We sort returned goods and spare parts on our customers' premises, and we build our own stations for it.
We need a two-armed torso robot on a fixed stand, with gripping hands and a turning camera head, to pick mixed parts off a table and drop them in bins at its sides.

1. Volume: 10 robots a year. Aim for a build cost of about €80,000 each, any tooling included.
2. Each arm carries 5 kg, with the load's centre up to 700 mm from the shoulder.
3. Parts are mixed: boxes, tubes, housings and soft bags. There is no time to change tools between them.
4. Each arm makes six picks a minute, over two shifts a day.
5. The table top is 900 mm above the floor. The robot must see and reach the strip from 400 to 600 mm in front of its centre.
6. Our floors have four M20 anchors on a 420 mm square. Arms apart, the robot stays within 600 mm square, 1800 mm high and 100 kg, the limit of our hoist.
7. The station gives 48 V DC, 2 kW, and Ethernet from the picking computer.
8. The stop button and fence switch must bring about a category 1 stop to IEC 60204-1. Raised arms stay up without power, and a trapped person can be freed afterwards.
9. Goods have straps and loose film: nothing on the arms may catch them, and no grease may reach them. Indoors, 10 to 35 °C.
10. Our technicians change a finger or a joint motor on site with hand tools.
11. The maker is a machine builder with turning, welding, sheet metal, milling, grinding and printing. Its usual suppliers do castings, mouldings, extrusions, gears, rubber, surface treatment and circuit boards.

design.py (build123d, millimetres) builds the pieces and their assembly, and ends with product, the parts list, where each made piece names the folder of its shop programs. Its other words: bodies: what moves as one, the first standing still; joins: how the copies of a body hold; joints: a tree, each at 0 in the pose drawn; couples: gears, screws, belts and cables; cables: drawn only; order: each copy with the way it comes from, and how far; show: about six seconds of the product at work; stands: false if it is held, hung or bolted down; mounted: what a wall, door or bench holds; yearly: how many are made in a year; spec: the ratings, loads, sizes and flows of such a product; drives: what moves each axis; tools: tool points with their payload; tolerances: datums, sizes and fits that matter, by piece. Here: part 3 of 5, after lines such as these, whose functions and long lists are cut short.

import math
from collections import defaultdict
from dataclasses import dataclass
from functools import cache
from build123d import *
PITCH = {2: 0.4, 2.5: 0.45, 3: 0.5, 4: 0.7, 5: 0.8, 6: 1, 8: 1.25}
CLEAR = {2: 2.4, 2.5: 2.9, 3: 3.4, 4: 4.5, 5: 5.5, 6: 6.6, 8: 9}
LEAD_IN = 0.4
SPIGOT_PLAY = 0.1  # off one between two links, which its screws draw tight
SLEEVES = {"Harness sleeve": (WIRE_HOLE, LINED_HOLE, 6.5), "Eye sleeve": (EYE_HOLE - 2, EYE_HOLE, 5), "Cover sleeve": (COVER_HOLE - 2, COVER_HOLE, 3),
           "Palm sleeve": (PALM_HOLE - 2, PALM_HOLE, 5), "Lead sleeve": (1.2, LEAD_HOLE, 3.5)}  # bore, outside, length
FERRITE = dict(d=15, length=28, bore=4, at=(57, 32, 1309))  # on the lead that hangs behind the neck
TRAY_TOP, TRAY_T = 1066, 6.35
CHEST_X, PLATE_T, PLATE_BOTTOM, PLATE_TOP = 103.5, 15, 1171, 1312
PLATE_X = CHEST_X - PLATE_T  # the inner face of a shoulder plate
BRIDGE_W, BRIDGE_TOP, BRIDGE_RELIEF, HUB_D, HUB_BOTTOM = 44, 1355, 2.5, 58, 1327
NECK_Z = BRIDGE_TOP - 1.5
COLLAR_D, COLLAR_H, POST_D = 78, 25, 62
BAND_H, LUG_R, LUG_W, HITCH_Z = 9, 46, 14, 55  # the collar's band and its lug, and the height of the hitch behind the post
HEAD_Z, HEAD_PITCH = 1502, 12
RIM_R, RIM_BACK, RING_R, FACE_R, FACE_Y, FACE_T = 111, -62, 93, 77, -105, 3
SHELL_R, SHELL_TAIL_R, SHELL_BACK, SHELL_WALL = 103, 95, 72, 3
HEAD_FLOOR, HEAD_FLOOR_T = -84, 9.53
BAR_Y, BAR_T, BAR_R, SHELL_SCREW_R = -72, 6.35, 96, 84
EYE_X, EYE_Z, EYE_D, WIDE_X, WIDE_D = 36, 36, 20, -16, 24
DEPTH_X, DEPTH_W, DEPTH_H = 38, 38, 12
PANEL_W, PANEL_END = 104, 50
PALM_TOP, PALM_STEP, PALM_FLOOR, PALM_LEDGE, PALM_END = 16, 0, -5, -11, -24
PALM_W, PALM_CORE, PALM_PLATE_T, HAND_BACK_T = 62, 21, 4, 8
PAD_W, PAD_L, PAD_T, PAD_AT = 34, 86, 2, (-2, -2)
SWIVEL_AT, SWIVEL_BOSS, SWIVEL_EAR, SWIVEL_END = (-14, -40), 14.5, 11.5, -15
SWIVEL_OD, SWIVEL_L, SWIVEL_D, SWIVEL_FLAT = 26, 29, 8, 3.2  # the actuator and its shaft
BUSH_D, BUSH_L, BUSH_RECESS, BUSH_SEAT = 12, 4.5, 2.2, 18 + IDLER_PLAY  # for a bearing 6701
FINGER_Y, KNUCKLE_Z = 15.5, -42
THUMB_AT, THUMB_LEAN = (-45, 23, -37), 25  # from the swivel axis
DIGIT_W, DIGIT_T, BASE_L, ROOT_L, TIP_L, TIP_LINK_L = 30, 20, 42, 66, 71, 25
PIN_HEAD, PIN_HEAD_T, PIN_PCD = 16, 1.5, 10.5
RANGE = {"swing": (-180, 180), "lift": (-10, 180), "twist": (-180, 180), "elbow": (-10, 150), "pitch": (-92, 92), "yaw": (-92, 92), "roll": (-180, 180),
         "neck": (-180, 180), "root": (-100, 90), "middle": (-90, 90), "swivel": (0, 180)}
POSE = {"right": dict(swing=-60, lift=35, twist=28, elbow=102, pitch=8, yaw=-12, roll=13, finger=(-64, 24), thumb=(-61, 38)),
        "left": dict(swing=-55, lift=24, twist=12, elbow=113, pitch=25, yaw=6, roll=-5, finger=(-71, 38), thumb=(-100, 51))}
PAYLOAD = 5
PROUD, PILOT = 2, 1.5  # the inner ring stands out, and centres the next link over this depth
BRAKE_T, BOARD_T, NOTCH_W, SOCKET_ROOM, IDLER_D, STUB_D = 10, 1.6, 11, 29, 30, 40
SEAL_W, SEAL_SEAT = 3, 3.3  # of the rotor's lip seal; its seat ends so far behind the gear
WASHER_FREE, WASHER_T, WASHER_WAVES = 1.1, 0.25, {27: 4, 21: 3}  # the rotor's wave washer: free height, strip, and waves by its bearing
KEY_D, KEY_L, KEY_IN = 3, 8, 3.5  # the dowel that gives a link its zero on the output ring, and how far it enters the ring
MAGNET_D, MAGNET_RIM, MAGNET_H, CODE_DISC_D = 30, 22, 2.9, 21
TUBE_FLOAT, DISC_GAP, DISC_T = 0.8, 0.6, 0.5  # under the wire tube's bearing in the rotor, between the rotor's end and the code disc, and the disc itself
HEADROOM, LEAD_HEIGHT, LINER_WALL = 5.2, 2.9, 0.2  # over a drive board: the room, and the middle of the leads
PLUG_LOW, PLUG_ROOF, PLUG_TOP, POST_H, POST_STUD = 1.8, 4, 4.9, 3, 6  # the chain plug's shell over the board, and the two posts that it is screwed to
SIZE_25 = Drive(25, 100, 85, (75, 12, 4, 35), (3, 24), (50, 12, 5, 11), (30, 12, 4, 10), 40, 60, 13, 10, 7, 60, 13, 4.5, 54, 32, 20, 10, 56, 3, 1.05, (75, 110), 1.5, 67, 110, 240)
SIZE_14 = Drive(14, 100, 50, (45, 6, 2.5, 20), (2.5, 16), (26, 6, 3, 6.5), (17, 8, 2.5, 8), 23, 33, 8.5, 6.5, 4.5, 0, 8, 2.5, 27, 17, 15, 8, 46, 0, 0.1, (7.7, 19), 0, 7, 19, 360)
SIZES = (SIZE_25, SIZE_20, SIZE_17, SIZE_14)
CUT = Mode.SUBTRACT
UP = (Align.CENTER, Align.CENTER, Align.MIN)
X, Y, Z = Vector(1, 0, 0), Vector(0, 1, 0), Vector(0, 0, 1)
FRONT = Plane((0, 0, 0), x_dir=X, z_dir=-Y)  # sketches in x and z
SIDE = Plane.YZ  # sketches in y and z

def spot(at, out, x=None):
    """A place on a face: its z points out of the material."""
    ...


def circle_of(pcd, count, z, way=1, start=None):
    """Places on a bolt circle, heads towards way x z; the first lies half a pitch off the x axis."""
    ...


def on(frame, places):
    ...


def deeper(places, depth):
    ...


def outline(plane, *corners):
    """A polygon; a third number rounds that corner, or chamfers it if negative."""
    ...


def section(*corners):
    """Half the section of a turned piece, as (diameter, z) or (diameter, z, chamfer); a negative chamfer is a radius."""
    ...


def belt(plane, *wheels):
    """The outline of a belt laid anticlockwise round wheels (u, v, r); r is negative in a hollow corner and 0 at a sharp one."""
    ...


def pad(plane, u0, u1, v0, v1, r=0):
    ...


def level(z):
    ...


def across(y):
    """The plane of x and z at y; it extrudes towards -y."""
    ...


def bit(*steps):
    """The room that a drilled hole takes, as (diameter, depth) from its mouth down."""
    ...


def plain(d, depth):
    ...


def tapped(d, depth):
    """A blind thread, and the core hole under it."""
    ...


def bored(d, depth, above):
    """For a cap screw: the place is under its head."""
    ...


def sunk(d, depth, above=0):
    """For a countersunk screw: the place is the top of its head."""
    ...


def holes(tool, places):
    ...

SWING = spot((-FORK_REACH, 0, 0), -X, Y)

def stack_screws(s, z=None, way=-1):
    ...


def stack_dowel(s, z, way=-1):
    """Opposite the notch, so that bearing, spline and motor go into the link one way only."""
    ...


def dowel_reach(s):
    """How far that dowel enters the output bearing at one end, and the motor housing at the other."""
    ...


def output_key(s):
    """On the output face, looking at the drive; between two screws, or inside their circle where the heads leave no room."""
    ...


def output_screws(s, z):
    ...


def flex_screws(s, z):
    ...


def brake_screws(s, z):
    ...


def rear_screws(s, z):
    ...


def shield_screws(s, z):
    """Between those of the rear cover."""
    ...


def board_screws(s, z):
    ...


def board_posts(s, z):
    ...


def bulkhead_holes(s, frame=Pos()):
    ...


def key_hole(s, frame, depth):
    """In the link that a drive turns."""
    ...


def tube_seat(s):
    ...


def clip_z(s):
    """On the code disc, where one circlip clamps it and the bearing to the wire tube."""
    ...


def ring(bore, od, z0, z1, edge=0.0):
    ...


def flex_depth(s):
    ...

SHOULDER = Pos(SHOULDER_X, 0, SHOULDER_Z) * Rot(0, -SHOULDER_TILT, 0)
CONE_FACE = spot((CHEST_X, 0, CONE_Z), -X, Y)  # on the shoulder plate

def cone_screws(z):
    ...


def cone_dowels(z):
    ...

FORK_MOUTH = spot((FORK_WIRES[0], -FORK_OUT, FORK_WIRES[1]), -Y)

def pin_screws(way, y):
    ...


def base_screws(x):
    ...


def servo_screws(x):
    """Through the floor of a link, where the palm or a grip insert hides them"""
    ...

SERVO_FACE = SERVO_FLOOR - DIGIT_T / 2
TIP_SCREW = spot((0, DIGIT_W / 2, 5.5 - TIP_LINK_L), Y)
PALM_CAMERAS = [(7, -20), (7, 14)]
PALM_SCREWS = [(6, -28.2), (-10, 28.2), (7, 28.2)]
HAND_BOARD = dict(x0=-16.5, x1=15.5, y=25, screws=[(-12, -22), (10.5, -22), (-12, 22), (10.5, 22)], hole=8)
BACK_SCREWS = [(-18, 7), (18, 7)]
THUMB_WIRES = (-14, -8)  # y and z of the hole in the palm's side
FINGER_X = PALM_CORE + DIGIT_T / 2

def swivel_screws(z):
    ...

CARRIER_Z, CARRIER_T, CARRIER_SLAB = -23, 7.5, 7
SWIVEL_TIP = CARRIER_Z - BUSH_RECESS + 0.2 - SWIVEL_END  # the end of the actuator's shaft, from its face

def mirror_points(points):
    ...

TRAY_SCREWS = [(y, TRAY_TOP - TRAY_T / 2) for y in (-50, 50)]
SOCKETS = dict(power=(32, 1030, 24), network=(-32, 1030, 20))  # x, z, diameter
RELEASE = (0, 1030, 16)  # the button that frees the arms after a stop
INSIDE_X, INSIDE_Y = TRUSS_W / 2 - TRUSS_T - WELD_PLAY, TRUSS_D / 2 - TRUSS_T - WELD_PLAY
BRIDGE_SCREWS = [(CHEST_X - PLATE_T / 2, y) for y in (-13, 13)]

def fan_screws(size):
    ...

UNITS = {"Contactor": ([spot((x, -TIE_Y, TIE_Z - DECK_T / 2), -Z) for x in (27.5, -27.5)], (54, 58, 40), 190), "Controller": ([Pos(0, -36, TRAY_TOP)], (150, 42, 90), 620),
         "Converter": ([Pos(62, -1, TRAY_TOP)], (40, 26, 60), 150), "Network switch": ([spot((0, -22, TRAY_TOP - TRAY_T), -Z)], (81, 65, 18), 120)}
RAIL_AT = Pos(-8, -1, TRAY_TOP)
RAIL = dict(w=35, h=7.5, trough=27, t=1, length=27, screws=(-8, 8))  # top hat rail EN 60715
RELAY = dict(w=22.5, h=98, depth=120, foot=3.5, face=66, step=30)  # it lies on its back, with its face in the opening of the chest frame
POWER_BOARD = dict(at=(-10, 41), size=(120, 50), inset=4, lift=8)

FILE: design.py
# What stands on the power board: middle and size
POWER_PLUGS = {"supply": (44, 14, 15.6, 8.2), "contactor": (40, 0, 15.6, 8.2), "converter": (46, -15, 10.3, 5.2), "buses": (-53, 5, 8.8, 19.2), "release": (-54, -11, 7.2, 8.8),
               "right": (-18, 16.5, 21.1, 14.2), "neck": (2, 16.5, 15.4, 14.2), "left": (22, 16.5, 21.1, 14.2), "right hand": (-22, -18, 10.2, 8.8), "left hand": (-7, -18, 10.2, 8.8),
               **{name: (-38, 17 - 8.5 * k, 12.8, 5.9) for k, name in enumerate(("neck bus", "left arm", "left swing", "right arm", "right swing"))}}
PEGS, PEG_D, PEG_Y = dict(right=16, neck=12.3, left=16), 3, 2.3  # the locating pegs of the three large plugs
FUSES, FUSE_SIZE = {"converter": (54, -1), "right": (-18, 0), "neck": (2, 0), "left": (22, 0)}, (3.8, 11)
CAPACITORS, CAPACITOR_D, CAPACITOR_H = [(12, -15.5), (30, -15.5)], 16, 25
GUARD_WALL, GUARD_PLAY = 2, 0.5
TRAY_HOLE = (66, 40)


def tray_slot(z, grow=0):
    x, y = TRAY_HOLE
    return pad(level(z), x - 9 - grow, x + 7 + grow, y - 18 - grow, y + 18 + grow, 6 + grow)


def unit_screws(name):
    return [spot((way * (UNITS[name][1][0] / 2 - 5), 0, 0), -Z) for way in (-1, 1)]


def unit_heads(name):
    """Under the heads of the screws that hold all its copies."""
    return deeper([at * p for at in UNITS[name][0] for p in unit_screws(name)], -TRAY_T)


def rail_screws(z):
    return [Pos(0, y, z) for y in RAIL["screws"]]


def power_board_screws():
    (w, d), inset = POWER_BOARD["size"], POWER_BOARD["inset"]
    return [(u * (w / 2 - inset), v * (d / 2 - inset)) for u in (-1, 1) for v in (-1, 1)]


def make_electronics_tray():
    x, y = POWER_BOARD["at"]
    with BuildPart() as tray:
        extrude(pad(level(TRAY_TOP), -INSIDE_X, INSIDE_X, 1 - INSIDE_Y, INSIDE_Y - 1, 8), -TRAY_T)
        extrude(tray_slot(TRAY_TOP), -TRAY_T, mode=CUT)
        holes(plain(CLEAR[3], TRAY_T), unit_heads("Controller") + unit_heads("Converter"))
        holes(sunk(3, TRAY_T, 0.3), deeper(unit_heads("Network switch"), 0.3))
        holes(plain(4, TRAY_T), on(RAIL_AT, rail_screws(0)))
        holes(plain(3, TRAY_T), [Pos(x + u, y + v, TRAY_TOP) for u, v in power_board_screws()])
        holes(tapped(3, 6.5), [spot((way * INSIDE_X, *p), X * way) for way in (1, -1) for p in TRAY_SCREWS])
    return tray.part


def make_tray_grommet():
    with BuildPart() as grommet:
        extrude(tray_slot(TRAY_TOP), -TRAY_T - 1)
        extrude(tray_slot(TRAY_TOP, 2), 1.5)
        extrude(tray_slot(TRAY_TOP, -1), 10, both=True, mode=CUT)
    return grommet.part


@cache
def make_unit(name):
    w, d, h = UNITS[name][1]
    with BuildPart() as unit:
        extrude(pad(Plane.XY, -w / 2, w / 2, -d / 2, d / 2, 2), h)
        if w > 100:
            with Locations((0, -d / 2, h / 2)):
                with GridLocations(8, 0, 17, 1):
                    Box(4, 8, h, mode=CUT)  # cooling fins
        holes(plain(3, 7), unit_screws(name))
    return unit.part


def make_mounting_rail():
    w, h, trough, t = (RAIL[size] for size in ("w", "h", "trough", "t"))
    half = [(trough / 2, 0), (trough / 2, h - t), (w / 2, h - t), (w / 2, h), (trough / 2 - t, h), (trough / 2 - t, t)]
    with BuildPart() as rail:
        extrude(outline(FRONT, *half, *mirror_points(half[::-1])), RAIL["length"] / 2, both=True)
        holes(plain(CLEAR[4], t), rail_screws(t))
    return rail.part


def make_safety_relay():
    """Its terminals stand on the two steps beside its face."""
    foot, top, edge, under = RELAY["foot"], RELAY["foot"] + RELAY["depth"], RAIL["w"] / 2, RAIL["h"] - RAIL["t"]
    half = [(edge, RAIL["h"]), (edge, under), (edge - 1.5, under), (edge - 1.5, foot), (RELAY["h"] / 2, foot), (RELAY["h"] / 2, top - RELAY["step"]), (RELAY["face"] / 2, top - RELAY["step"]), (RELAY["face"] / 2, top, 3)]
    with BuildPart() as relay:
        extrude(outline(FRONT, *half, *mirror_points(half[::-1])), RELAY["w"] / 2, both=True)
    return relay.part


def make_power_board_guard():
    """Shuts the board in down to the tray; only the plugs and the heads of the fuses stand through its deck. The top of the board is z = 0"""
    (w, d), deck, wall, play = POWER_BOARD["size"], POWER_BOARD["lift"], GUARD_WALL, GUARD_PLAY
    low = play - BOARD_T - POWER_BOARD["lift"]
    around = lambda x, y, u, v, grow, r=0: pad(level(low), x - u / 2 - grow, x + u / 2 + grow, y - v / 2 - grow, y + v / 2 + grow, r)
    with BuildPart() as guard:
        for grow, mode in ((wall, Mode.ADD), (0, CUT)):
            extrude(around(0, 0, w, d, play + grow, 2 + grow), deck + grow - low, mode=mode)
            extrude(belt(level(deck), *[(*p, CAPACITOR_D / 2 + play + 0.6 * grow) for p in CAPACITORS]), CAPACITOR_H + 2 + grow - deck, mode=mode)
        for part in [*POWER_PLUGS.values(), *[(*p, *FUSE_SIZE) for p in FUSES.values()]]:
            extrude(around(*part, play), deck + wall - low, mode=CUT)
        holes(plain(CLEAR[3], wall), [Pos(*p, deck + wall) for p in power_board_screws()])
    return guard.part


def power_board_blank():
    w, d = POWER_BOARD["size"]
    with BuildPart() as board:
        extrude(pad(Plane.XY, -w / 2, w / 2, -d / 2, d / 2, 2), BOARD_T)
        holes(plain(3.2, BOARD_T), [Pos(*p, BOARD_T) for p in power_board_screws()])
    return board.part


def make_power_board():
    with BuildPart() as board:
        add(power_board_blank())
        holes(plain(PEG_D, BOARD_T), [Pos(*POWER_PLUGS[name][:2]) * Pos(way * apart / 2, PEG_Y, BOARD_T) for name, apart in PEGS.items() for way in (-1, 1)])
    return board.part


@cache
def make_spacer():
    return ring(3.2, 6, 0, POWER_BOARD["lift"])


@cache
def make_socket(d):
    """A round panel socket; the panel's outer face is z = 0."""
    with BuildPart() as socket:
        revolve(section((0, -22), (d, -22, 0.5), (d, 0), (d + 6, 0), (d + 6, 2.5), (d, 2.5), (d, 14, 0.5), (d - 4, 14), (d - 4, 4), (0, 4)), Axis.Z)
    return socket.part


PLUG_END = 44


@cache
def make_plug(d):
    """With its bayonet sleeve and cord grip, where it sits in its socket."""
    with BuildPart() as plug:
        revolve(section((0, 4), (d - 4.1, 4, 0.5), (d - 4.1, 14), (d + 2, 14, 0.5), (d + 2, 26, 0.5), (d - 2, 26), (d - 2, 36), (d - 6, PLUG_END), (0, PLUG_END)), Axis.Z)
    return plug.part


@cache
def make_release_button(d):
    with BuildPart() as button:
        revolve(section((0, -22), (d, -22, 0.5), (d, 0), (d + 2, 0), (d + 2, 2, 0.5), (d - 3, 2), (d - 3, 1.5), (0, 1.5)), Axis.Z)
    return button.part


@cache
def make_socket_nut(d):
    with BuildPart() as nut:
        with BuildSketch():
            RegularPolygon(d / 2 + 3, 6, major_radius=False)
            Circle(d / 2, mode=CUT)
        extrude(amount=-4)
    return nut.part


# ---- Neck and head

BRIDGE_SEAT = 6  # of the screws' heads, above the shoulder plates


def make_neck_bridge():
    s, w = SIZE_14, BRIDGE_W / 2
    half = [(CHEST_X, PLATE_TOP), (CHEST_X - 1, PLATE_TOP + 5), (82, 1331, 40), (56, 1340, 9), (47, BRIDGE_TOP, 2)]
    under = [(PLATE_X, PLATE_TOP), (68, HUB_BOTTOM, 30)]
    relief = [(HUB_D / 2 + 2, PLATE_TOP - 5), (HUB_D / 2 + 2, 1337, 8.5), (76, 1329, 30), (PLATE_X + 4, PLATE_TOP + 1, 8.5), (PLATE_X + 4, PLATE_TOP - 5)]
    with BuildPart() as bridge:
        extrude(outline(FRONT, *half, *mirror_points(half[::-1]), *mirror_points(under), *under[::-1]), HUB_D / 2 + 1, both=True)
        with BuildSketch(level(PLATE_TOP)) as plan:
            Rectangle(2 * CHEST_X + 2, 2 * w)
            Circle(HUB_D / 2)
            fillet(plan.vertices().filter_by(lambda v: abs(v.X) < HUB_D / 2 and abs(abs(v.Y) - w) < 0.01), 9)
        extrude(amount=60, mode=Mode.INTERSECT)
        for way in (1, -1):  # the arms are set back below a crease
            for corners in (relief, mirror_points(relief)):
                extrude(outline(across(way * w), *corners), way * BRIDGE_RELIEF, mode=CUT)
        holes(bit((s.race + 0.6, 0), (s.race, 0.3), (s.race, PILOT), (12, PILOT), (12, 10)), [Pos(0, 0, BRIDGE_TOP)])
        holes(plain(40, NECK_Z - 5 - HUB_BOTTOM), [spot((0, 0, HUB_BOTTOM), -Z)])
        holes(plain(CLEAR[3], 6), output_screws(s, NECK_Z - 5))
        key_hole(s, Pos(0, 0, NECK_Z), 6)
        holes(bored(5, BRIDGE_SEAT + 1, 20), [Pos(x, y, PLATE_TOP + BRIDGE_SEAT) for x, y in BRIDGE_SCREWS + mirror_points(BRIDGE_SCREWS)])
    return bridge.part


COLLAR_TOP = PROUD + COLLAR_H - 1
POST_SEAT = 16  # of the screws' heads, below the top of the collar
NECK = Pos(0, 0, NECK_Z) * Rot(0, 0, 90)  # the drive's notch looks back
HEAD_AT = Pos(0, 0, HEAD_Z) * Rot(HEAD_PITCH, 0, 0)
POST_Y = HEAD_FLOOR * math.tan(math.radians(HEAD_PITCH))
POST_TOP = NECK.inverse() * HEAD_AT * Pos(0, POST_Y, HEAD_FLOOR)


def post_screws(z):
    return circle_of(POST_D - 5, 4, z)


def floor_screws(z):
    return circle_of(26, 4, z)


COLLAR_LUG, POST_HITCH = spot((0, -LUG_R, COLLAR_TOP - BAND_H / 2), -Y), spot((POST_D / 2 - 0.5, 0, HITCH_Z), X)


def neck_collar_section():
    s, low, band, blank = SIZE_14, PROUD + 0.5, COLLAR_TOP - BAND_H, 2 * LUG_R + 2
    return section((s.od, low, LEAD_IN), (COLLAR_D - 4, low, 0.5), (COLLAR_D - 4, band), (blank, band), (blank, COLLAR_TOP), (POST_D, COLLAR_TOP, LEAD_IN), (POST_D, COLLAR_TOP - 2), (s.od, COLLAR_TOP - 2, LEAD_IN),
                   (s.od, s.spline_z), (s.teeth_d + 2, s.spline_z), (s.teeth_d + 2, s.bearing), (s.od, s.bearing))


def make_neck_collar():
    s = SIZE_14
    with BuildPart() as collar:
        revolve(neck_collar_section(), Axis.Z)
        with BuildSketch() as plan:
            Circle(COLLAR_D / 2)
            with Locations((0, -LUG_R / 2)):
                RectangleRounded(LUG_W, LUG_R, 1.5)
            fillet(plan.vertices().filter_by(lambda v: abs(math.hypot(v.X, v.Y) - COLLAR_D / 2) < 0.01 and abs(abs(v.X) - LUG_W / 2) < 0.01), 5)
        extrude(amount=COLLAR_TOP, mode=Mode.INTERSECT)
        holes(tapped(4, 8), [COLLAR_LUG])
        bulkhead_holes(s)
        holes(bored(2.5, POST_SEAT, 14), [p * Rot(180, 0, 0) for p in post_screws(COLLAR_TOP - POST_SEAT)])
    return collar.part


def neck_post_section():
    low, top, roof = COLLAR_TOP - 2, POST_TOP.position.Z + 7, SIZE_14.lid_z
    return section((SIZE_14.od + 0.5, low, 0.3), (POST_D - SPIGOT_PLAY, low, LEAD_IN), (POST_D - SPIGOT_PLAY, top), (16, top), (16, roof), (SIZE_14.od + 0.5, roof))


def make_neck_post():
    with BuildPart() as post:
        revolve(neck_post_section(), Axis.Z)
        split(bisect_by=Plane(POST_TOP), keep=Keep.BOTTOM)
        holes(tapped(2.5, 7), [p * Rot(180, 0, 0) for p in post_screws(COLLAR_TOP - 2)])
        holes(tapped(4, 10), on(POST_TOP, floor_screws(0)))  # the two in front go through the roof
        holes(plain(7, 1), deeper([POST_HITCH], -1))
        holes(tapped(3, 7.5), [POST_HITCH])
    return post.part


FLOOR_W, FLOOR_BACK = 64, 46
BAR_SCREWS = [(x, HEAD_FLOOR + HEAD_FLOOR_T / 2) for x in (-22, 0, 22)]
IMU_AT = (0, 32)
HEAD_FAN_Z = -42
CAMERA_HUB = dict(y=-43, w=56, d=16, h=12, screws=(-22, 22))


def make_head_frame():
    top = HEAD_FLOOR + HEAD_FLOOR_T
    with BuildPart() as frame:
        extrude(outline(level(HEAD_FLOOR), (-FLOOR_W / 2, BAR_Y + BAR_T), (FLOOR_W / 2, BAR_Y + BAR_T), (FLOOR_W / 2, 10, 20), (16, FLOOR_BACK, 8), (-16, FLOOR_BACK, 8), (-FLOOR_W / 2, 10, 20)), HEAD_FLOOR_T)
        holes(plain(16, HEAD_FLOOR_T), [Pos(0, POST_Y, top)])
        holes(plain(CLEAR[4], HEAD_FLOOR_T), on(Pos(0, POST_Y), floor_screws(top)))
        holes(plain(3, HEAD_FLOOR_T), [Pos(IMU_AT[0] + x, IMU_AT[1], top) for x in (-11, 11)] + [Pos(x, CAMERA_HUB["y"], top) for x in CAMERA_HUB["screws"]])
        holes(tapped(4, 7), [spot((x, BAR_Y + BAR_T, z), -Y) for x, z in BAR_SCREWS])
    return frame.part


# Cameras: x, z, lens diameter
LENSES = [(-EYE_X, EYE_Z, EYE_D), (EYE_X, EYE_Z, EYE_D), (WIDE_X, 0, WIDE_D)]
CAMERA_SCREW = 11  # each stands on two screws this far to either side
# The stereo pair and the depth sensor look down at the table from behind the face, each on a bent bracket
CAMERA_TILT, CAMERA_L, DEPTH_L, LENS_SUNK = 25, 23, 24.5, 4
BRACKET = dict(w=30, t=2.28, radius=2.5, foot=18, leaf=13, screws=-13, hole=8)
CAMERA_SEAT = Pos(0, 0, BAR_Y - FACE_Y - LENS_SUNK) * Rot(CAMERA_TILT, 0, 0) * Pos(0, 0, -CAMERA_L)  # from the bar's face, behind the lens's opening
TILTED = [("Stereo camera", -EYE_X, EYE_Z), ("Stereo camera", EYE_X, EYE_Z), ("Depth sensor", DEPTH_X, 0)]
LEAD_RISE = 15  # where such a camera's lead passes the bar


def camera_screws(x=0, z=0):
    return [(x + way * CAMERA_SCREW, z) for way in (-1, 1)]


def bracket_knee():
    """Where the front faces of foot and leaf meet."""
    return CAMERA_SEAT.position.Y - (CAMERA_SEAT.position.Z - BRACKET["t"]) / math.tan(math.radians(CAMERA_TILT))


def make_camera_bracket():
    b, t, knee = BRACKET, BRACKET["t"], bracket_knee()
    tip = [tuple((CAMERA_SEAT * Pos(0, b["leaf"], z)).position)[1:] for z in (-t, 0)]
    with BuildPart() as bracket:
        extrude(outline(SIDE, (-b["foot"], 0), (knee + t * math.tan(math.radians(CAMERA_TILT / 2)), 0, b["radius"] + t), *tip, (knee, t, b["radius"]), (-b["foot"], t)), b["w"] / 2, both=True)
        holes(plain(CLEAR[3], t), [Pos(*p, t) for p in camera_screws(0, b["screws"])] + [CAMERA_SEAT * Pos(*p) for p in camera_screws()])
        holes(plain(b["hole"], t), [CAMERA_SEAT])
    return bracket.part


def shell_screws(start):
    return [polar(SHELL_SCREW_R, start + 90 * k) for k in range(4)]


def make_camera_bar():
    with BuildPart() as bar:
        with BuildSketch(across(BAR_Y)):
            Circle(BAR_R)
            with Locations((0, HEAD_FAN_Z)):
                Circle(18, mode=CUT)
            with Locations((WIDE_X, 0), (DEPTH_X, LEAD_RISE)):
                Circle(5, mode=CUT)
        extrude(amount=-BAR_T)
        for window in ([(30, -22, 7), (30, -72, 7), (62, -52, 12), (78, -22, 7)], [(-30, -22, 7), (-30, -72, 7), (-62, -52, 12), (-78, -22, 7)], [(-60, 45, 5), (60, 45, 5), (26, 82, 12), (-26, 82, 12)],
                       [(-40, -10, 6), (-40, 18, 6), (-80, 18, 6), (-82, -10, 6)]):
            extrude(outline(across(BAR_Y), *window), -BAR_T, mode=CUT)
        holes(plain(CLEAR[4], BAR_T), [spot((x, BAR_Y, z), -Y) for x, z in BAR_SCREWS])
        holes(plain(CLEAR[3], BAR_T), [spot((x, BAR_Y, z), -Y) for x, z in camera_screws(WIDE_X) + shell_screws(52) + [(u, HEAD_FAN_Z + v) for u, v in fan_screws(32)]])
        holes(plain(3, BAR_T), [spot((x, BAR_Y, z), -Y) for x, z in shell_screws(38) + [p for _, u, v in TILTED for p in camera_screws(u, v + BRACKET["screws"])]])
    return bar.part

@cache
def make_camera(lens, reach):
    """Looks along +z from its mounting face."""
    with BuildPart() as camera:
        extrude(pad(Plane.XY, -15, 15, -13, 13, 2), 12)
        revolve(section((0, 12), (lens, 12), (lens, reach, 0.5), (lens - 4, reach), (lens - 9, reach - 1), (6, reach - 1), (0, reach)), Axis.Z)
        holes(plain(3, 7), [spot((way * CAMERA_SCREW, 0, 0), -Z) for way in (-1, 1)])
    return camera.part


@cache
def make_depth_sensor():
    with BuildPart() as sensor:
        extrude(pad(Plane.XY, -22, 22, -9, 9, 3), DEPTH_L - 6)
        extrude(pad(Plane.XY, 1.5 - DEPTH_W / 2, DEPTH_W / 2 - 1.5, 1.5 - DEPTH_H / 2, DEPTH_H / 2 - 1.5, 4), DEPTH_L)
        holes(plain(6, 0.5), [Pos(x, 0, DEPTH_L) for x in (-12, 3, 12)])
        holes(plain(3, 7), [spot((way * CAMERA_SCREW, 0, 0), -Z) for way in (-1, 1)])
    return sensor.part


@cache
def make_inertial_sensor():
    with BuildPart() as sensor:
        extrude(pad(Plane.XY, -15, 15, -11, 11, 2), 6)
        holes(plain(CLEAR[3], 6), [Pos(x, 0, 6) for x in (-11, 11)])
    return sensor.part


def make_camera_hub():
    w, d, h = (CAMERA_HUB[size] for size in "wdh")
    with BuildPart() as hub:
        extrude(pad(Plane.XY, -w / 2, w / 2, -d / 2, d / 2, 2), h)
        holes(plain(CLEAR[3], h), [Pos(x, 0, h) for x in CAMERA_HUB["screws"]])
    return hub.part


def about_face(*corners):
    """Half a section of the head, as (radius, y), to be turned about the line of sight."""
    return outline(Plane.XY, *corners)


def shell_section(grow=0):
    front = BAR_Y + BAR_T
    return about_face((0, front), (SHELL_R + grow, front), (SHELL_TAIL_R + grow, SHELL_BACK + grow, 42 + grow), (0, SHELL_BACK + grow))


def panel_room(shrink=0):
    """The top panel's outline, seen from above."""
    half, front = PANEL_W / 2 - shrink, RIM_BACK + 3 + shrink
    return outline(level(40), (-half, front, 3), (half, front, 3), (half, PANEL_END - shrink, 44 - shrink), (-half, PANEL_END - shrink, 44 - shrink))


@cache
def panel_layer(outer, inner, shrink):
    with BuildPart() as layer:
        revolve(shell_section(outer), Axis.Y)
        revolve(shell_section(inner), Axis.Y, mode=CUT)
        extrude(panel_room(shrink), 80, mode=Mode.INTERSECT)
    return layer.part


NUT_D, NUT_L = 4, 5.7  # the hole for a heat-set insert M3
NUT_HOLE = bit((NUT_D, 0), (NUT_D, NUT_L), (CLEAR[3], NUT_L), (CLEAR[3], 10))
BOSS_L = 12


@cache
def make_threaded_insert():
    return ring(3, NUT_D + 0.05, -NUT_L, 0, 0.2)  # its knurl, 4.6 across, melts into the wall


def make_head_shell():
    front = BAR_Y + BAR_T
    with BuildPart() as shell:
        revolve(shell_section(), Axis.Y)
        revolve(shell_section(-SHELL_WALL), Axis.Y, mode=CUT)
        for x, z in shell_screws(38):
            with Locations(spot((x, front, z), Y, (x, 0, z)) * Pos(6.5, 0)):
                Box(22, 10, BOSS_L, align=UP)
        holes(bit((7, -SHELL_R - 40), (7, 0), (CLEAR[3], 0), (CLEAR[3], BOSS_L)), [spot((x, front + BOSS_L, z), Y) for x, z in shell_screws(38)])  # its screws are reached from behind
        for angle in (-90, 0, 90):
            add(Rot(0, angle, 0) * panel_layer(1, -1.5, 0), mode=CUT)
            add(Rot(0, angle, 0) * panel_layer(1, -5, 6), mode=CUT)
        extrude(belt(level(-50), (0, POST_Y - 2, POST_D / 2 + 5), (0, -100, POST_D / 2 + 5)), -70, mode=CUT)  # slot for the neck
        extrude(belt(level(-71), (0, 0, 4), (0, 54, 4)), -40, mode=CUT)  # the shell slides off past the camera cable
        extrude(pad(level(SHELL_R - 1.6), -20, 20, front, RIM_BACK + 6), 2, mode=CUT)  # flat under the rim, for the printer's bed of 200
    return shell.part


def make_top_head_panel():
    with BuildPart() as panel:
        add(panel_layer(0.8, -1.5, 0.4))
    return panel.part


def make_side_head_panel():
    with BuildPart() as panel:
        add(panel_layer(0.3, -1.5, 0.4))
        with Locations((0, -12, SHELL_R)):
            with GridLocations(6, 19, 12, 4):
                Box(2.6, 16, 40, mode=CUT)  # grille
    return panel.part


RING_BACK = FACE_Y + 9
ON_BED = 45  # rim and light ring stand across the diagonal of the printer's bed


def make_head_rim():
    front, inner = FACE_Y - 2, SHELL_R + 0.4
    with BuildPart() as rim:
        revolve(about_face((RING_R + 0.35, front, 1.5), (RIM_R - 8, front + 1, 10), (RIM_R + 0.5, front + 13, 14), (RIM_R - 2.5, RIM_BACK - 3, 6), (inner + 1.2, RIM_BACK + 2), (inner, RIM_BACK + 2), (inner, BAR_Y - 8), (RIM_R - 5, front + 16, 6),
                           (RING_R + 4, RING_BACK + 2.5), (RING_R - 4, RING_BACK + 2.5), (RING_R - 4, RING_BACK), (RING_R + 0.35, RING_BACK)), Axis.Y)
        for x, z in shell_screws(52):
            with Locations(spot((x, BAR_Y, z), -Y, (x, 0, z)) * Pos(8.5, 0)):
                Box(26, 10, BOSS_L, align=UP)
        holes(NUT_HOLE, [spot((x, BAR_Y, z), Y) for x, z in shell_screws(52)])
    with BuildPart() as nested:
        add(rim.part, rotation=(0, 0, ON_BED))
    return nested.part


def make_light_ring():
    """Smoked, so that it looks black until the lamps behind it are lit."""
    with BuildPart() as diffuser:
        revolve(about_face((FACE_R + 4, FACE_Y + 1, 1), (RING_R, FACE_Y + 1, 2), (RING_R, RING_BACK), (RING_R - 4.5, RING_BACK), (RING_R - 4.5, FACE_Y + 4), (FACE_R + 5, FACE_Y + 4), (FACE_R + 5, FACE_Y + 7),
                           (FACE_R - 5, FACE_Y + 7), (FACE_R - 5, FACE_Y + FACE_T), (FACE_R + 0.3, FACE_Y + FACE_T), (FACE_R + 0.3, FACE_Y + 4.5), (FACE_R + 4, FACE_Y + 4.5)), Axis.Y)
    with BuildPart() as nested:
        add(diffuser.part, rotation=(0, 0, ON_BED))
    return nested.part


@cache
def make_led_ring():
    with BuildPart() as lamp:
        revolve(about_face((FACE_R + 5.5, FACE_Y + 4), (RING_R - 5, FACE_Y + 4), (RING_R - 5, FACE_Y + 7), (FACE_R + 5.5, FACE_Y + 7)), Axis.Y)
    return lamp.part


def make_face_plate():
    with BuildPart() as face:
        with BuildSketch(across(FACE_Y)):
            Circle(FACE_R)
            for x, z, d in LENSES:
                with Locations((x, z)):
                    Circle(d / 2, mode=CUT)
            with Locations((DEPTH_X, 0)):
                RectangleRounded(DEPTH_W, DEPTH_H, 5, mode=CUT)
        extrude(amount=-FACE_T)
    return face.part


# ---- What each piece is

PIECES = {}
ALLOY, HARD_ALLOY, NYLON = "aluminium 6061-T6", "aluminium 7075-T6", "PA12"
BRIGHT, SATIN, PALE, DARK, BLACK = "polished aluminium", "#c9c7b8 anodised aluminium", "#dcdcd2 paint", "#3a3c3d plastic", "#1c1d1f plastic"
BEARINGS = {"6704": (20, 27, 4), "6702": (15, 21, 4), "6700": (10, 15, 4), "MR128": (8, 12, 3.5), "6706": (IDLER_D, 37, 4), "6708": (STUB_D, 50, 6), "6701": (BUSH_D, 18, 4)}
CHEST_FAN, HEAD_FAN = (60, 15, 50, 4), (40, 10, 32, 3)


def made(material, finish, *names, folder=None):
    for name in names:
        PIECES[name] = {"folder": folder or name.lower().replace(" ", "_"), "material": material, "finish": finish}


def bought(name, what, material, finish, grams, **more):
    PIECES[name] = {"bought": what, "material": material, "finish": finish, "grams": grams, **more}


def threads(d, depth, places, male=False):
    return [{"male": male, "d": d, "pitch": PITCH.get(d, 1), "from": p.position, "to": (p * Pos(0, 0, -depth)).position} for p in places]


def steel_grams(bore, od, width, share=1.0):
    return round(share * 7.85e-3 * math.pi / 4 * (od ** 2 - bore ** 2) * width, 1)


made("mild steel S235", "#2a2b2d paint", "Base plate", "Column", "Column flange")
made("fabric", "#38393b fabric", "Column sleeve")
made(ALLOY, "#8f9089 paint", "Foot plate", "Front truss plate", "Rear truss plate", "Side truss plate", "Service door")
made(ALLOY, "aluminium", "Chest frame", "Tie bar", "Frame tab", "Electronics tray", "Shoulder plate", "Chest back", "Neck post", "Head frame", "Camera bar")
made(ALLOY, SATIN, "Chest cover")
made("aluminium 5052-H32", "aluminium", "Camera bracket")
made(ALLOY, BRIGHT, "Neck bridge")
made(ALLOY, "#202123 anodised aluminium", "Neck collar")
made(NYLON, "#9a9d9f plastic", "Head shell", "Head rim")
made(NYLON, DARK, "Top head panel", "Side head panel", "Driven elbow guard", "Idler elbow guard", "Wrist guard", "Cheek cap", "Hand back")
made("resin", "#2b2d2c plastic", "Light ring")
made("PC", BLACK, "Face plate")
made(NYLON, BLACK, "Shoulder cap", "Idler shoulder cap", "Chain plug 56", "Chain plug 46", "Power board guard")
made(NYLON, "#dcdcd2 plastic", "Upper arm cover", "Forearm lid", "Fingertip core", "Knuckle cup")
made(HARD_ALLOY, BRIGHT, "Shoulder cone", "Shoulder fork")
made("acetal (POM)", BLACK, "Centring bush")
made(HARD_ALLOY, "aluminium", "Stub axle", "Driven cheek", "Idler cheek")
made(ALLOY, PALE, "Upper arm", "Twist housing", "Elbow link", "Wrist housing")
made(ALLOY, "#4f78b4 anodised aluminium", "Blue ring")
made(ALLOY, "#25b3b0 anodised aluminium", "Teal ring")
made(ALLOY, "#444647 anodised aluminium", "Wrist cross")
for half in ("driven", "idler"):
    made(ALLOY, "#444647 anodised aluminium", f"Dark forearm {half} half", folder=f"forearm_{half}_half")
    made(ALLOY, BRIGHT, f"Bright forearm {half} half", folder=f"forearm_{half}_half")
made(HARD_ALLOY, SATIN, "Digit base", "Root link", "Tip link", *[f"{hand} {piece}" for hand in ("Left", "Right") for piece in ("palm", "palm plate", "thumb carrier")])
made("alloy steel 42CrMo4", "bright steel", "Digit pin", "Pin plate", "Swivel bush")
made("rubber", "#d9d8cb plastic", "Fingertip pad")
made("rubber", "black rubber", "Grip insert", "Palm pad")
made("FR4", "green", "Drive board 56", "Drive board 46", "Hand board", "Power board")

for s in SIZES:
    n = s.size
    made(HARD_ALLOY, "aluminium", f"Motor housing {n}")
    made(HARD_ALLOY, "#55564f anodised aluminium", f"End shield {n}")
    made("alloy steel 42CrMo4", "bright steel", f"Rotor shaft {n}", f"Wire tube {n}")
    unit = f"strain wave reducer, short cup hollow component set {n}, {s.ratio} to 1, {s.gear_nm[0]} N m mean, {s.gear_nm[1]} N m repeated peak"
    bought(f"Circular spline {n}", unit, "cast iron", "grey steel", steel_grams(s.teeth_d, s.od, s.spline, 0.85))
    bought(f"Flexspline {n}", unit, "alloy steel", "bright steel", steel_grams(s.tube, s.teeth_d, 2.4))
    bought(f"Wave generator {n}", unit, "bearing steel", "bright steel", steel_grams(s.shaft, s.teeth_d, s.spline, 0.55))
    unit = f"bolted crossed roller bearing {s.tube + 1} x {s.od} x {s.bearing} with lip seal"
    bought(f"Output bearing inner ring {n}", unit, "bearing steel", "ground steel", steel_grams(s.tube + 1, s.race, s.bearing, 0.85),
           threads=threads(s.output[2], s.output[3], output_screws(s, 0)) + threads(s.flex[2], flex_depth(s), flex_screws(s, s.bearing)))
    bought(f"Output bearing outer ring {n}", unit, "bearing steel", "blackened steel", steel_grams(s.race, s.od, s.bearing - PROUD, 0.8))
    bought(f"Lip seal {n}", unit, "rubber NBR", "black rubber", 0.5)
    bought(f"O-ring {n}", f"O-ring {s.teeth_d + 2:.1f} x 1 NBR", "rubber NBR", "black rubber", 0.2)
    unit = f"frameless torque motor {s.stator_d} x {s.core}, bore {s.rotor_bore}, {s.motor_nm} N m, 48 V, potted with three terminal pins and a thermistor"
    bought(f"Stator {n}", unit, "laminated silicon steel, potted copper", "copper", steel_grams(s.gap_d, s.stator_d, s.core + s.turns))
    bought(f"Rotor {n}", unit, "steel ring with neodymium magnets", "nickel", steel_grams(s.rotor_bore, s.gap_d, s.core, 0.7))
    if s.brake_d:
        made(HARD_ALLOY, "aluminium", f"Rear cover {n}")
        unit = f"spring-applied brake {s.brake_nm} N m, 24 V 6 W, hollow, {s.brake_d} x {BRAKE_T}"
        bought(f"Brake {n}", unit, "mild steel S235", "zinc steel", steel_grams(s.shaft + 6, s.brake_d, BRAKE_T, 0.75))
        bought(f"Brake disc {n}", unit, "steel hub, disc with linings", "black linings", steel_grams(s.shaft, s.brake_d - 11, 1.5))
        bought(f"Rotor seal {s.shaft}", f"low-friction lip seal {s.shaft} x {s.shaft_od} x {SEAL_W}", "rubber NBR", "black rubber", 1)
    washer = f"wave washer for a bearing of {s.shaft_od}, {WASHER_WAVES[s.shaft_od]} waves, {WASHER_T} thick, free height {WASHER_FREE}"
    bought(f"Wave washer {s.shaft_od}", washer, "spring steel", "blackened steel", 0.3, flexible=True)
    bought(f"Tube liner {n}", f"thin nylon sleeving {s.tube_bore - 0.1} x {LINER_WALL}, cut to length and flared hot", NYLON, "white plastic", 0.3)
    bought(f"Circlip {s.tube}", f"low bowed external circlip {s.tube} x 0.6", "spring steel", "blackened steel", 0.1, flexible=True)
    bought(f"Motor encoder ring {s.shaft}", f"encoder magnet {s.shaft} x {MAGNET_D} x {MAGNET_H}, N45SH, magnetised across", "sintered neodymium", "nickel", steel_grams(s.shaft, MAGNET_D, 2.1))
    bought(f"Output encoder ring {s.tube}", f"reflective absolute code disc {s.tube} x {CODE_DISC_D} on a hub", "aluminium", "polished aluminium", 0.5)
for name, (bore, od, width) in BEARINGS.items():
    for part, share in (("inner", 0.25), ("outer", 0.5)):
        bought(f"Bearing {name} {part} ring", f"ball bearing {name}-2RS, {bore} x {od} x {width}", "bearing steel", "ground steel", steel_grams(bore, od, width, share))
unit = "low-profile brushless servo actuator 20 x 20 x 49.5, steel spur gears 450 to 1, hollow output in two ball bearings, encoder and driver, coiled flat lead onward, 2 N m, 4 N m peak, 48 V"
bought("Digit actuator", unit, "aluminium", SATIN, 50, threads=threads(2, 5, servo_screws(SERVO_FACE)))
bought("Digit actuator output", unit, "steel", "bright steel", 8)
unit = f"brushless servo actuator {SWIVEL_OD} x {SWIVEL_L}, compound planetary gear 450 to 1, crossed roller output bearing, encoder and driver, 2 N m, 4 N m peak, 48 V"
bought("Swivel actuator", unit, "steel", "blackened steel", 62, threads=threads(2.5, 5, swivel_screws(SWIVEL_L)))
bought("Swivel actuator output", unit, "steel", "bright steel", 8, threads=threads(3, 9, [spot((0, 0, SWIVEL_TIP), -Z)]))
bought("Tactile sensor", "capacitive tactile array, 12 cells on flexible board, with its node and a socket for a flat lead, 5 V 0.1 W", "polyimide", "#c07a20 plastic", 0.5)
bought("Palm camera", "camera module 8.5 x 8.5, video and power on one micro-coax, 5 V 0.4 W", "plastic, glass", BLACK, 2)
pair = [spot((way * CAMERA_SCREW, 0, 0), -Z) for way in (-1, 1)]
bought("Stereo camera", "HDR camera with lens, field 90 x 70 degrees, 12 V 2 W", "aluminium, glass", "#0c0c0e plastic", 45, threads=threads(3, 7, pair))
bought("Wide camera", "HDR camera with wide lens, 12 V 2 W", "aluminium, glass", "#0c0c0e plastic", 50, threads=threads(3, 7, pair))
bought("Depth sensor", "time-of-flight depth camera, field 87 x 67 degrees, 12 V 3 W", "aluminium, glass", "#0c0c0e plastic", 35, threads=threads(3, 7, pair))
bought("Inertial sensor", "inertial measurement unit, 12 V 0.5 W", "aluminium", "#d06010 paint", 11)
bought("Camera hub", "hub for four cameras and an inertial sensor, with outlets for lamp and fan, 12 V 2 W", "aluminium", "#202123 paint", 25)
bought("LED ring", "LED ring module 178, 12 V 5 W", "FR4", "white plastic", 20)
for name, (size, depth, holes_at, thread) in (("Chest fan", CHEST_FAN), ("Head fan", HEAD_FAN)):
    bought(name, f"fan {size} x {depth}, 12 V 1.5 W", "PBT", BLACK, size * 0.6, threads=threads(thread, depth, [Pos(*p, depth) for p in fan_screws(holes_at)]))
for name, what in {"Controller": "real-time controller, fanless, 5 x CAN FD, 4 coax camera inputs, 2 stop inputs, Ethernet, 24 V 30 W", "Network switch": "Ethernet switch, 5 ports, 24 V 4 W",
                   "Converter": "DC converter 48 V to 24 V 100 W and 12 V 30 W",
                   "Contactor": "sealed DC contactor 60 V 50 A with precharge, mirror contact and terminal cover, coil 24 V with suppressor"}.items():
    bought(name, what, "aluminium", "#202123 paint", UNITS[name][2], threads=threads(3, 7, unit_screws(name)))
bought("Safety relay", "two-channel safety relay with instant and delayed outputs and a feedback loop, 24 V 3 W, with clip for a 35 rail", "PC", BLACK, 235)
bought("Mounting rail", f"top hat rail EN 60715, 35 x 7.5, cut to {RAIL['length']}", "galvanised steel DX51D", "zinc steel", 10)
bought("Threaded insert", "knurled heat-set insert M3 x 5.7", "brass", "brass", 0.28, threads=threads(3, NUT_L, [Pos()]))
for name, (bore, od, length) in SLEEVES.items():
    bought(name, f"slit silicone cable sleeve {od} x {bore}, cut to {length}", "silicone", "black rubber", round(0.15 * steel_grams(bore, od, length), 2))
bought("Tray grommet", "oval rubber grommet 16 x 36", "rubber EPDM", "black rubber", 1.5)
bought("Spacer", "aluminium spacer 6 x 3.2 x 8", "aluminium", "aluminium", 0.4)
bought("Board post", f"hexagon spacer M2 x {POST_H}, male and female", "stainless steel 303", "bright steel", 0.4, threads=threads(2, POST_STUD, [Pos()], male=True) + threads(2, POST_H - 0.3, [Pos(0, 0, POST_H)]))
bought("Ferrite sleeve", f"clip-on ferrite {FERRITE['d']} x {FERRITE['length']} for a cable of {FERRITE['bore']}", "ferrite, PA6", BLACK, 12)
bought("Lead coupler", "keyed latching in-line connector, four crimp contacts 60 V 4 A and two micro-coax", "PBT", BLACK, 1.5)
for name, what in (("power", "circular bayonet connector M24, panel socket and cable plug, 48 V 50 A, with four stop contacts"), ("network", "circular bayonet Ethernet connector M20, panel socket and cable plug")):
    d = SOCKETS[name][2]
    bought(f"{name.title()} socket", what, "brass", "nickel", 45, threads=threads(d, 22, [Pos()], male=True))
    bought(f"{name.title()} plug", what, "brass", "nickel", 50)
    bought(f"{name.title()} socket nut", f"panel nut M{d}x1", "brass", "nickel", 8, threads=threads(d, 4, [Pos()]))
d = RELEASE[2]
bought("Release button", f"panel push button M{d}, momentary, two contacts, 24 V 5 A", "brass", "nickel", 18, threads=threads(d, 22, [Pos()], male=True))
bought("Release button nut", f"panel nut M{d}x1", "brass", "nickel", 5, threads=threads(d, 4, [Pos()]))


# ---- Where each piece goes, on which body, and in what order

PLACES, BODIES, FRAMES = defaultdict(list), defaultdict(list, torso=[]), {"torso": Pos()}
JOINS, JOINTS, COUPLES, DRIVES, TOOLS, CABLES = [], [], [], [], [], []


def turned(frame, way):
    return (frame * Pos(way)).position - frame.position


def copy(piece, at, body):
    PLACES[piece].append(at)
    BODIES[body].append(f"{piece}-{len(PLACES[piece])}")
    return BODIES[body][-1]


def join(how, *pairs):
    JOINS.extend([*pair, how] for pair in pairs)


class Bench(list):
    """The steps that build one group, or the whole robot."""

    def put(self, names, frame=None, way=None, travel=0):
        self.append({"put": list(names), **({"from": turned(frame, way), "travel": travel} if self and way is not None else {})})

    def fit(self, piece, at, body, way=None, travel=0):
        """One copy; way is where it comes from, in its own axes."""
        name = copy(piece, at, body)
        self.put([name], at, way, travel)
        return name

    def bring(self, name, group, frame=None, way=None, travel=0):
        first = not self
        self.append({"group": name, "steps": group})
        self.append({"put": [f"@{name}"], **({} if first else {"from": turned(frame, way), "travel": travel})})

    def screw(self, kind, d, length, places, body, travel=0):
        piece = f"{kind} screw M{d}x{length}"
        PIECES[piece] = {"bought": {"Cap": "ISO4762", "Sunk": "ISO10642"}[kind] + f" M{d}x{length}"}
        ways = defaultdict(list)
        for at in places:
            ways[tuple(round(v, 3) for v in turned(at, Z))].append(at)
        for alike in ways.values():
            self.put([copy(piece, at, body) for at in alike], alike[0], Z, travel or length + 2)

    def dowel(self, d, length, places, body, host, depth):
        """Pressed so deep into the face of the host; without a host it slides in."""
        piece = f"Dowel {d}x{length}"
        PIECES[piece] = {"bought": f"ISO2338 {d}x{length}"}
        names = [copy(piece, at, body) for at in deeper(places, depth)]
        self.put(names, places[0], Z, depth + 2)
        join("press", *[(name, host) for name in names if host])

    def line(self, sleeve, mouths, body, host):
        """Sleeves, stuck with silicone into the host's holes for leads."""
        join("glue", *[(self.fit(sleeve, at, body, Z, 10), host) for at in mouths])

    def bearing(self, name, at, inner_body, outer_body, way, travel):
        rings = copy(f"Bearing {name} inner ring", at, inner_body), copy(f"Bearing {name} outer ring", at, outer_body)
        self.put(rings, at, way, travel)
        return rings


def hinge(name, on_body, body, frame, axis, kind=None, angle=0):
    """frame is the moving body's own, with its origin on the axis."""
    FRAMES[body] = frame
    JOINTS.append({"name": name, "type": "hinge", "on": on_body, "moves": body, "at": frame.position, "axis": turned(frame, axis), **({"range": [end - angle for end in RANGE[kind]]} if kind else {})})


def keyed(piece, at, body, s, out):
    """A link that a drive turns, on a bench of its own with the dowel that gives it its zero; out is the drive's place on it."""
    bench = Bench()
    link = bench.fit(piece, at, body)
    bench.dowel(KEY_D, KEY_L, on(out, output_key(s)), body, link, KEY_L - KEY_IN)
    return bench, link


def build_drive(bench, s, joint, link, at, body, out, out_body):
    """Builds a drive into the link on the bench, and leaves its board open: at is its place there, out its place on the link that it turns."""
    n, rotor, up = s.size, f"{joint} rotor", lambda z: at * Pos(0, 0, z)
    shaft_bearing, tube_bearing = {20: ("6704", "6700"), 15: ("6702", "MR128")}[s.shaft]
    axis = next(j for j in JOINTS if j["name"] == joint)
    sense = round(axis["axis"].dot(turned(at, Z))) * (1 if axis["on"] == body else -1)
    hinge(rotor, body, rotor, at, Z * sense)

    output = Bench()
    race = copy(f"Output bearing inner ring {n}", out, out_body)
    output.put([race, copy(f"Output bearing outer ring {n}", at, body), copy(f"Lip seal {n}", at, body)])
    flexspline = output.fit(f"Flexspline {n}", out, out_body, Z, 10)
    output.fit(f"Wire tube {n}", out, out_body, Z, 30)
    output.screw("Cap", *s.flex[2:], on(out, flex_screws(s, s.clamp_top)), out_body, 80)

    spindle = Bench()
    shaft = spindle.fit(f"Rotor shaft {n}", at, rotor)
    magnets = spindle.fit(f"Rotor {n}", at, rotor, -Z, 50)
    rear = spindle.bearing(shaft_bearing, up(s.rear_z), rotor, body, Z, 10)
    shield = Bench()
    shield.fit(f"End shield {n}", at, body)
    shield.fit(f"Wave washer {s.shaft_od}", up(s.rear_z + 4), body, -Z, 8)

    motor = Bench()
    housing = motor.fit(f"Motor housing {n}", at, body)
    front = motor.bearing(shaft_bearing, up(s.front_z), rotor, body, Z, 45)
    if s.brake_d:
        motor.put([copy(f"Brake {n}", at, body), copy(f"Brake disc {n}", at, rotor)], at, Z, 40)
        motor.screw("Sunk", 2, 14, on(at, brake_screws(s, s.floor_z + BRAKE_T)), body, 40)
    motor.bring(f"{joint} spindle", spindle, at, Z, 55)
    stator = motor.fit(f"Stator {n}", at, body, Z, 35)
    motor.bring(f"{joint} shield", shield, at, Z, 12)
    if not s.brake_d:
        motor.screw("Sunk", 2, 10, on(at, rear_screws(s, s.board_z - 0.3)), body)
    else:
        motor.screw("Cap", s.rear_screw, 8, on(at, shield_screws(s, s.shield_top)), body)
        join("press", (motor.fit(f"Rotor seal {s.shaft}", up(s.motor_z + SEAL_SEAT - SEAL_W), body, -Z, 15), housing))
    motor.fit(f"O-ring {n}", at, body, -Z, 15)
    wave = motor.fit(f"Wave generator {n}", at, rotor, -Z, 12)

    bench.dowel(*s.dowel, on(at, stack_dowel(s, s.spline_z, 1)), body, link, s.cup + dowel_reach(s))
    bench.bring(f"{joint} output", output, at, -Z, s.board_z + 5)
    bench.fit(f"Circular spline {n}", at, body, Z, 70)
    bench.bring(f"{joint} motor", motor, at, Z, 70)
    bench.screw("Cap", *s.stack[2:], on(at, stack_screws(s)), body, s.stack[3] + 10)
    third = bench.bearing(tube_bearing, up(tube_seat(s)), out_body, rotor, Z, 20)
    fast = bench.fit(f"Motor encoder ring {s.shaft}", up(s.ring_z), rotor, Z, 20)
    bench.fit(f"Output encoder ring {s.tube}", out * Pos(0, 0, s.ring_z + 1.2 + DISC_GAP), out_body, Z, 20)
    bench.fit(f"Circlip {s.tube}", out * Pos(0, 0, clip_z(s)), out_body, Z, 20)  # holds disc and bearing against the tube's shoulder, so that the motor comes off with hand tools
    board = bench.fit(f"Drive board {s.board_d}", up(s.board_z), body, Z, 20)
    bench.screw("Cap", 2, 6, on(at, board_screws(s, s.board_top)[1:2]), body, 20)
    bench.put([copy("Board post", place, body) for place in on(at, board_posts(s, s.board_top))], at, Z, 20)
    join("glue", (bench.fit(f"Tube liner {n}", at, body, Z, s.board_top), board))
    join("glue", (stator, housing), (magnets, shaft), (wave, shaft), (fast, shaft))
    join("glue", (flexspline, race))  # retaining compound between the screwed faces, against slip at peak torque
    join("glue", (front[1], housing), (third[1], shaft))  # retaining compound; the rear bearing's outer ring stays free to slide, so that the wave washer keeps its preload
    join("press", (front[0], shaft), (rear[0], shaft))
    COUPLES.append({"follows": rotor, "drive": joint, "ratio": -s.ratio, "between": [wave, flexspline], "unit": True})
    DRIVES.append({"joint": joint, "by": [stator, magnets], "rated": s.rated, "peak": s.peak, "speed": s.speed, "brake": bool(s.brake_d)})
    wire_drive(s, at, body)


def plug_drive(bench, s, at, body):
    """When the leads of both its neighbours have been drawn in. The shell also lies over the bus and brake plugs, and keeps them in."""
    bench.fit(f"Chain plug {s.board_d}", at * Pos(0, 0, s.board_top), body, Z, 20)
    bench.screw("Sunk", 2, 4, on(at, board_posts(s, s.board_top + PLUG_TOP)), body, 20)


def close_drive(bench, s, at, body):
    plug_drive(bench, s, at, body)
    cover = bench.fit(f"Rear cover {s.size}", at, body, Z, 20)
    bench.screw("Cap", 2.5, 10, on(at, rear_screws(s, s.shield_top + 3)), body, 30)
    return cover


def servo(joint, case, output):
    DRIVES.append({"joint": joint, "by": [case, output], "rated": 2, "peak": 4, "speed": 200, "brake": False})


def build_knuckle(joint, link, at, body, frame, next_body):
    """A link with its actuator, at the pivot at; frame is the next link's."""
    bench = Bench()
    host = bench.fit(link, FRAMES[body] if link == "Root link" else at, body)
    unit = copy("Digit actuator", at, body), copy("Digit actuator output", frame * spot((0, 0, 0), Y, X), next_body)
    bench.put(unit, at, X, 25)
    bench.screw("Sunk", 2, 6, on(at, servo_screws(-DIGIT_T / 2)), body)
    join("glue", (bench.fit("Knuckle cup", frame, next_body, -Y, 12), unit[1]))
    servo(joint, *unit)
    return bench, host


def pin_knuckle(bench, frame, body):
    """The pin is a push fit in the actuator's output, so that a link comes off with eight screws."""
    seats = [frame * spot((0, way * (DIGIT_W / 2 - PIN_HEAD_T), 0), Y * way, X) for way in (1, -1)]
    bench.fit("Digit pin", seats[0], body, Z, 32)
    bench.fit("Pin plate", seats[1], body, Z, 5)
    bench.screw("Sunk", 2, 4, on(frame, pin_screws(1, DIGIT_W / 2) + pin_screws(-1, DIGIT_W / 2)), body)


def build_digit(name, at, body, angles):
    root, tip = f"{name} root", f"{name} tip"
    first = at * Rot(0, angles[0], 0)
    knuckle = first * Pos(0, 0, -ROOT_L)
    second = knuckle * Rot(0, angles[1], 0)
    hinge(f"{name} root", body, root, first, Y, "root", angles[0])
    hinge(f"{name} middle", root, tip, second, Y, "middle", angles[1])
    fingertip = Bench()
    fingertip.fit("Tip link", second, tip)
    core = fingertip.fit("Fingertip core", second, tip, -Z, 12)
    fingertip.screw("Cap", 2.5, 25, deeper([second * TIP_SCREW], 3), tip, 30)
    sensor = fingertip.fit("Tactile sensor", second, tip, -X, 6)
    skin = fingertip.fit("Fingertip pad", second, tip, -Z, 48)
    link, host = build_knuckle(f"{name} middle", "Root link", knuckle, root, second, tip)
    inserts = [link.fit("Grip insert", first * spot((way * DIGIT_T / 2, 0, -ROOT_L / 2), X * way, Z), root, Z, 5) for way in (-1, 1)]
    link.bring(f"{name} fingertip", fingertip, second, -Z, 25)
    pin_knuckle(link, second, tip)
    digit, _ = build_knuckle(f"{name} root", "Digit base", at, body, first, root)
    digit.bring(f"{name} links", link, first, -Z, 25)
    pin_knuckle(digit, first, root)
    join("glue", (sensor, core), (skin, core), *[(insert, host) for insert in inserts])
    wire_digit(at, body, root, tip, angles)
    return digit


def build_hand(bench, side, way, frame):
    hand, carrier, pose, title = f"{side} hand", f"{side} thumb carrier", POSE[side], side.title()
    flip = Rot(0, 0, 90 - 90 * way)
    point = lambda x, y, z: frame * Pos(way * x, y, z)
    swivel = point(*SWIVEL_AT, 0)
    thumb = swivel * Pos(way * THUMB_AT[0], *THUMB_AT[1:]) * Rot(0, way * THUMB_LEAN, 0) * Rot(0, 0, 90 + 90 * way)
    hinge(f"{side} thumb swivel", hand, carrier, swivel, Z * way, "swivel")
    gripper, palm = keyed(f"{title} palm", frame, hand, SIZE_14, frame * Rot(0, 0, 90))
    gripper.line("Lead sleeve", [frame * spot((-way * PALM_CORE, *THUMB_WIRES), -X * way)], hand, palm)
    gripper.line("Palm sleeve", [frame * spot((0, 0, PALM_FLOOR), -Z)], hand, palm)
    at = swivel * Pos(0, 0, SWIVEL_END) * flip
    unit = copy("Swivel actuator", at, hand), copy("Swivel actuator output", at, carrier)
    gripper.put(unit, at, -Z, 45)
    gripper.screw("Sunk", 2.5, 6, on(swivel * flip, swivel_screws(PALM_TOP)), hand)
    servo(f"{side} thumb swivel", *unit)
    for name, y in (("index finger", -FINGER_Y), ("outer finger", FINGER_Y)):
        at = point(FINGER_X, y, KNUCKLE_Z) * flip
        gripper.bring(f"{side} {name}", build_digit(f"{side} {name}", at, hand, pose["finger"]), at, X, 30)
        gripper.screw("Cap", 2, 25, on(at, base_screws(DIGIT_T / 2)), hand)
    back = point(PALM_CORE + DIGIT_T, 0, 0) * flip
    gripper.fit("Hand back", back, hand, X, 10)
    gripper.screw("Sunk", 3, 12, [back * spot((HAND_BACK_T - 0.6, y, z), X) for y, z in BACK_SCREWS], hand)
    arm = Bench()
    arm.fit(f"{title} thumb carrier", swivel, carrier)
    arm.bring(f"{side} thumb", build_digit(f"{side} thumb", thumb, carrier, pose["thumb"]), thumb, X, 30)
    arm.screw("Cap", 2, 25, on(thumb, base_screws(DIGIT_T / 2)), carrier)
    gripper.bring(f"{side} thumb on its carrier", arm, frame, -Z, 40)
    gripper.fit("Swivel bush", swivel * Pos(0, 0, CARRIER_Z), carrier, -Z, 10)
    gripper.screw("Sunk", 3, 10, [swivel * spot((0, 0, CARRIER_Z - BUSH_L), -Z)], carrier)
    bench.bring(f"{side} gripper", gripper, frame, -Z, 30)
    bench.screw("Cap", 3, 10, on(frame, circle_of(SIZE_14.output[0], SIZE_14.output[1], PALM_FLOOR, -1, 0)), hand, 40)
    board = point(0, 0, PALM_LEDGE) * flip * Rot(180, 0, 0)
    bench.fit("Hand board", board, hand, Z, 40)
    bench.screw("Cap", 2, 5, [board * Pos(*p, BOARD_T) for p in HAND_BOARD["screws"]], hand, 40)
    lid = Bench()
    plate = lid.fit(f"{title} palm plate", frame, hand)
    cameras = [lid.fit("Palm camera", point(*p, PALM_END), hand, Z, 8) for p in PALM_CAMERAS]
    _, outer = lid.bearing("6701", swivel * Pos(0, 0, CARRIER_Z - BUSH_L), carrier, hand, Z, 6)
    bench.bring(f"{side} palm lid", lid, frame, -Z, 40)
    bench.screw("Sunk", 2.5, 8, [point(*p, PALM_END - PALM_PLATE_T) * Rot(180, 0, 0) for p in PALM_SCREWS], hand, 30)
    rubber = bench.fit("Palm pad", point(0, 0, PALM_END - PALM_PLATE_T - PAD_T * (way > 0)) * Rot(0, 90 - 90 * way, 0), hand, -Z * way, 30)
    join("glue", (rubber, plate), *[(camera, plate) for camera in cameras])
    join("glue", (outer, plate))  # retaining compound, which sets when the plate is screwed down; the inner ring slides on the bush
    TOOLS.append({"on": rubber, "at": point(0, 0, PALM_END - PALM_PLATE_T - PAD_T).position, "payload_kg": PAYLOAD})
    wire_hand(side, way, thumb)


def arm_bodies(side):
    return [f"{side} {link}" for link in ("shoulder", "upper arm", "elbow link", "forearm", "wrist cross", "wrist", "hand")]


def build_shoulder(side, way):
    """Plate, cone, swing drive and fork; way is 1 for the robot's left arm, which stands at +x."""
    chest, fork, angle = Rot(0, 0, 90 - 90 * way), arm_bodies(side)[0], POSE[side]["swing"]
    S = chest * SHOULDER
    F = S * Rot(-way * angle, 0, 0)
    hinge(f"{side} swing", "torso", fork, F, -X * way, "swing", angle)
    bench = Bench()
    cone = bench.fit("Shoulder cone", S * SWING, "torso")
    bench.dowel(4, 12, on(chest * CONE_FACE, cone_dowels(0)), "torso", cone, 4.5)
    bench.fit("Shoulder plate", chest, "torso", -X, 20)
    bench.screw("Cap", 5, 16, on(chest * CONE_FACE, cone_screws(9)), "torso", 26)
    build_drive(bench, SIZE_25, f"{side} swing", cone, S * SWING, "torso", F * SWING, fork)
    cover = close_drive(bench, SIZE_25, S * SWING, "torso")
    bench.line("Cover sleeve", [S * SWING * Pos(0, 0, SIZE_25.top)], "torso", cover)
    group, yoke = keyed("Shoulder fork", F, fork, SIZE_25, F * SWING)
    group.line("Harness sleeve", [F * FORK_MOUTH], fork, yoke)
    bench.bring(f"{side} fork", group, F, X, 20)
    bench.screw("Cap", 5, 16, on(F * SWING, output_screws(SIZE_25, -7)), fork, 30)
    return bench
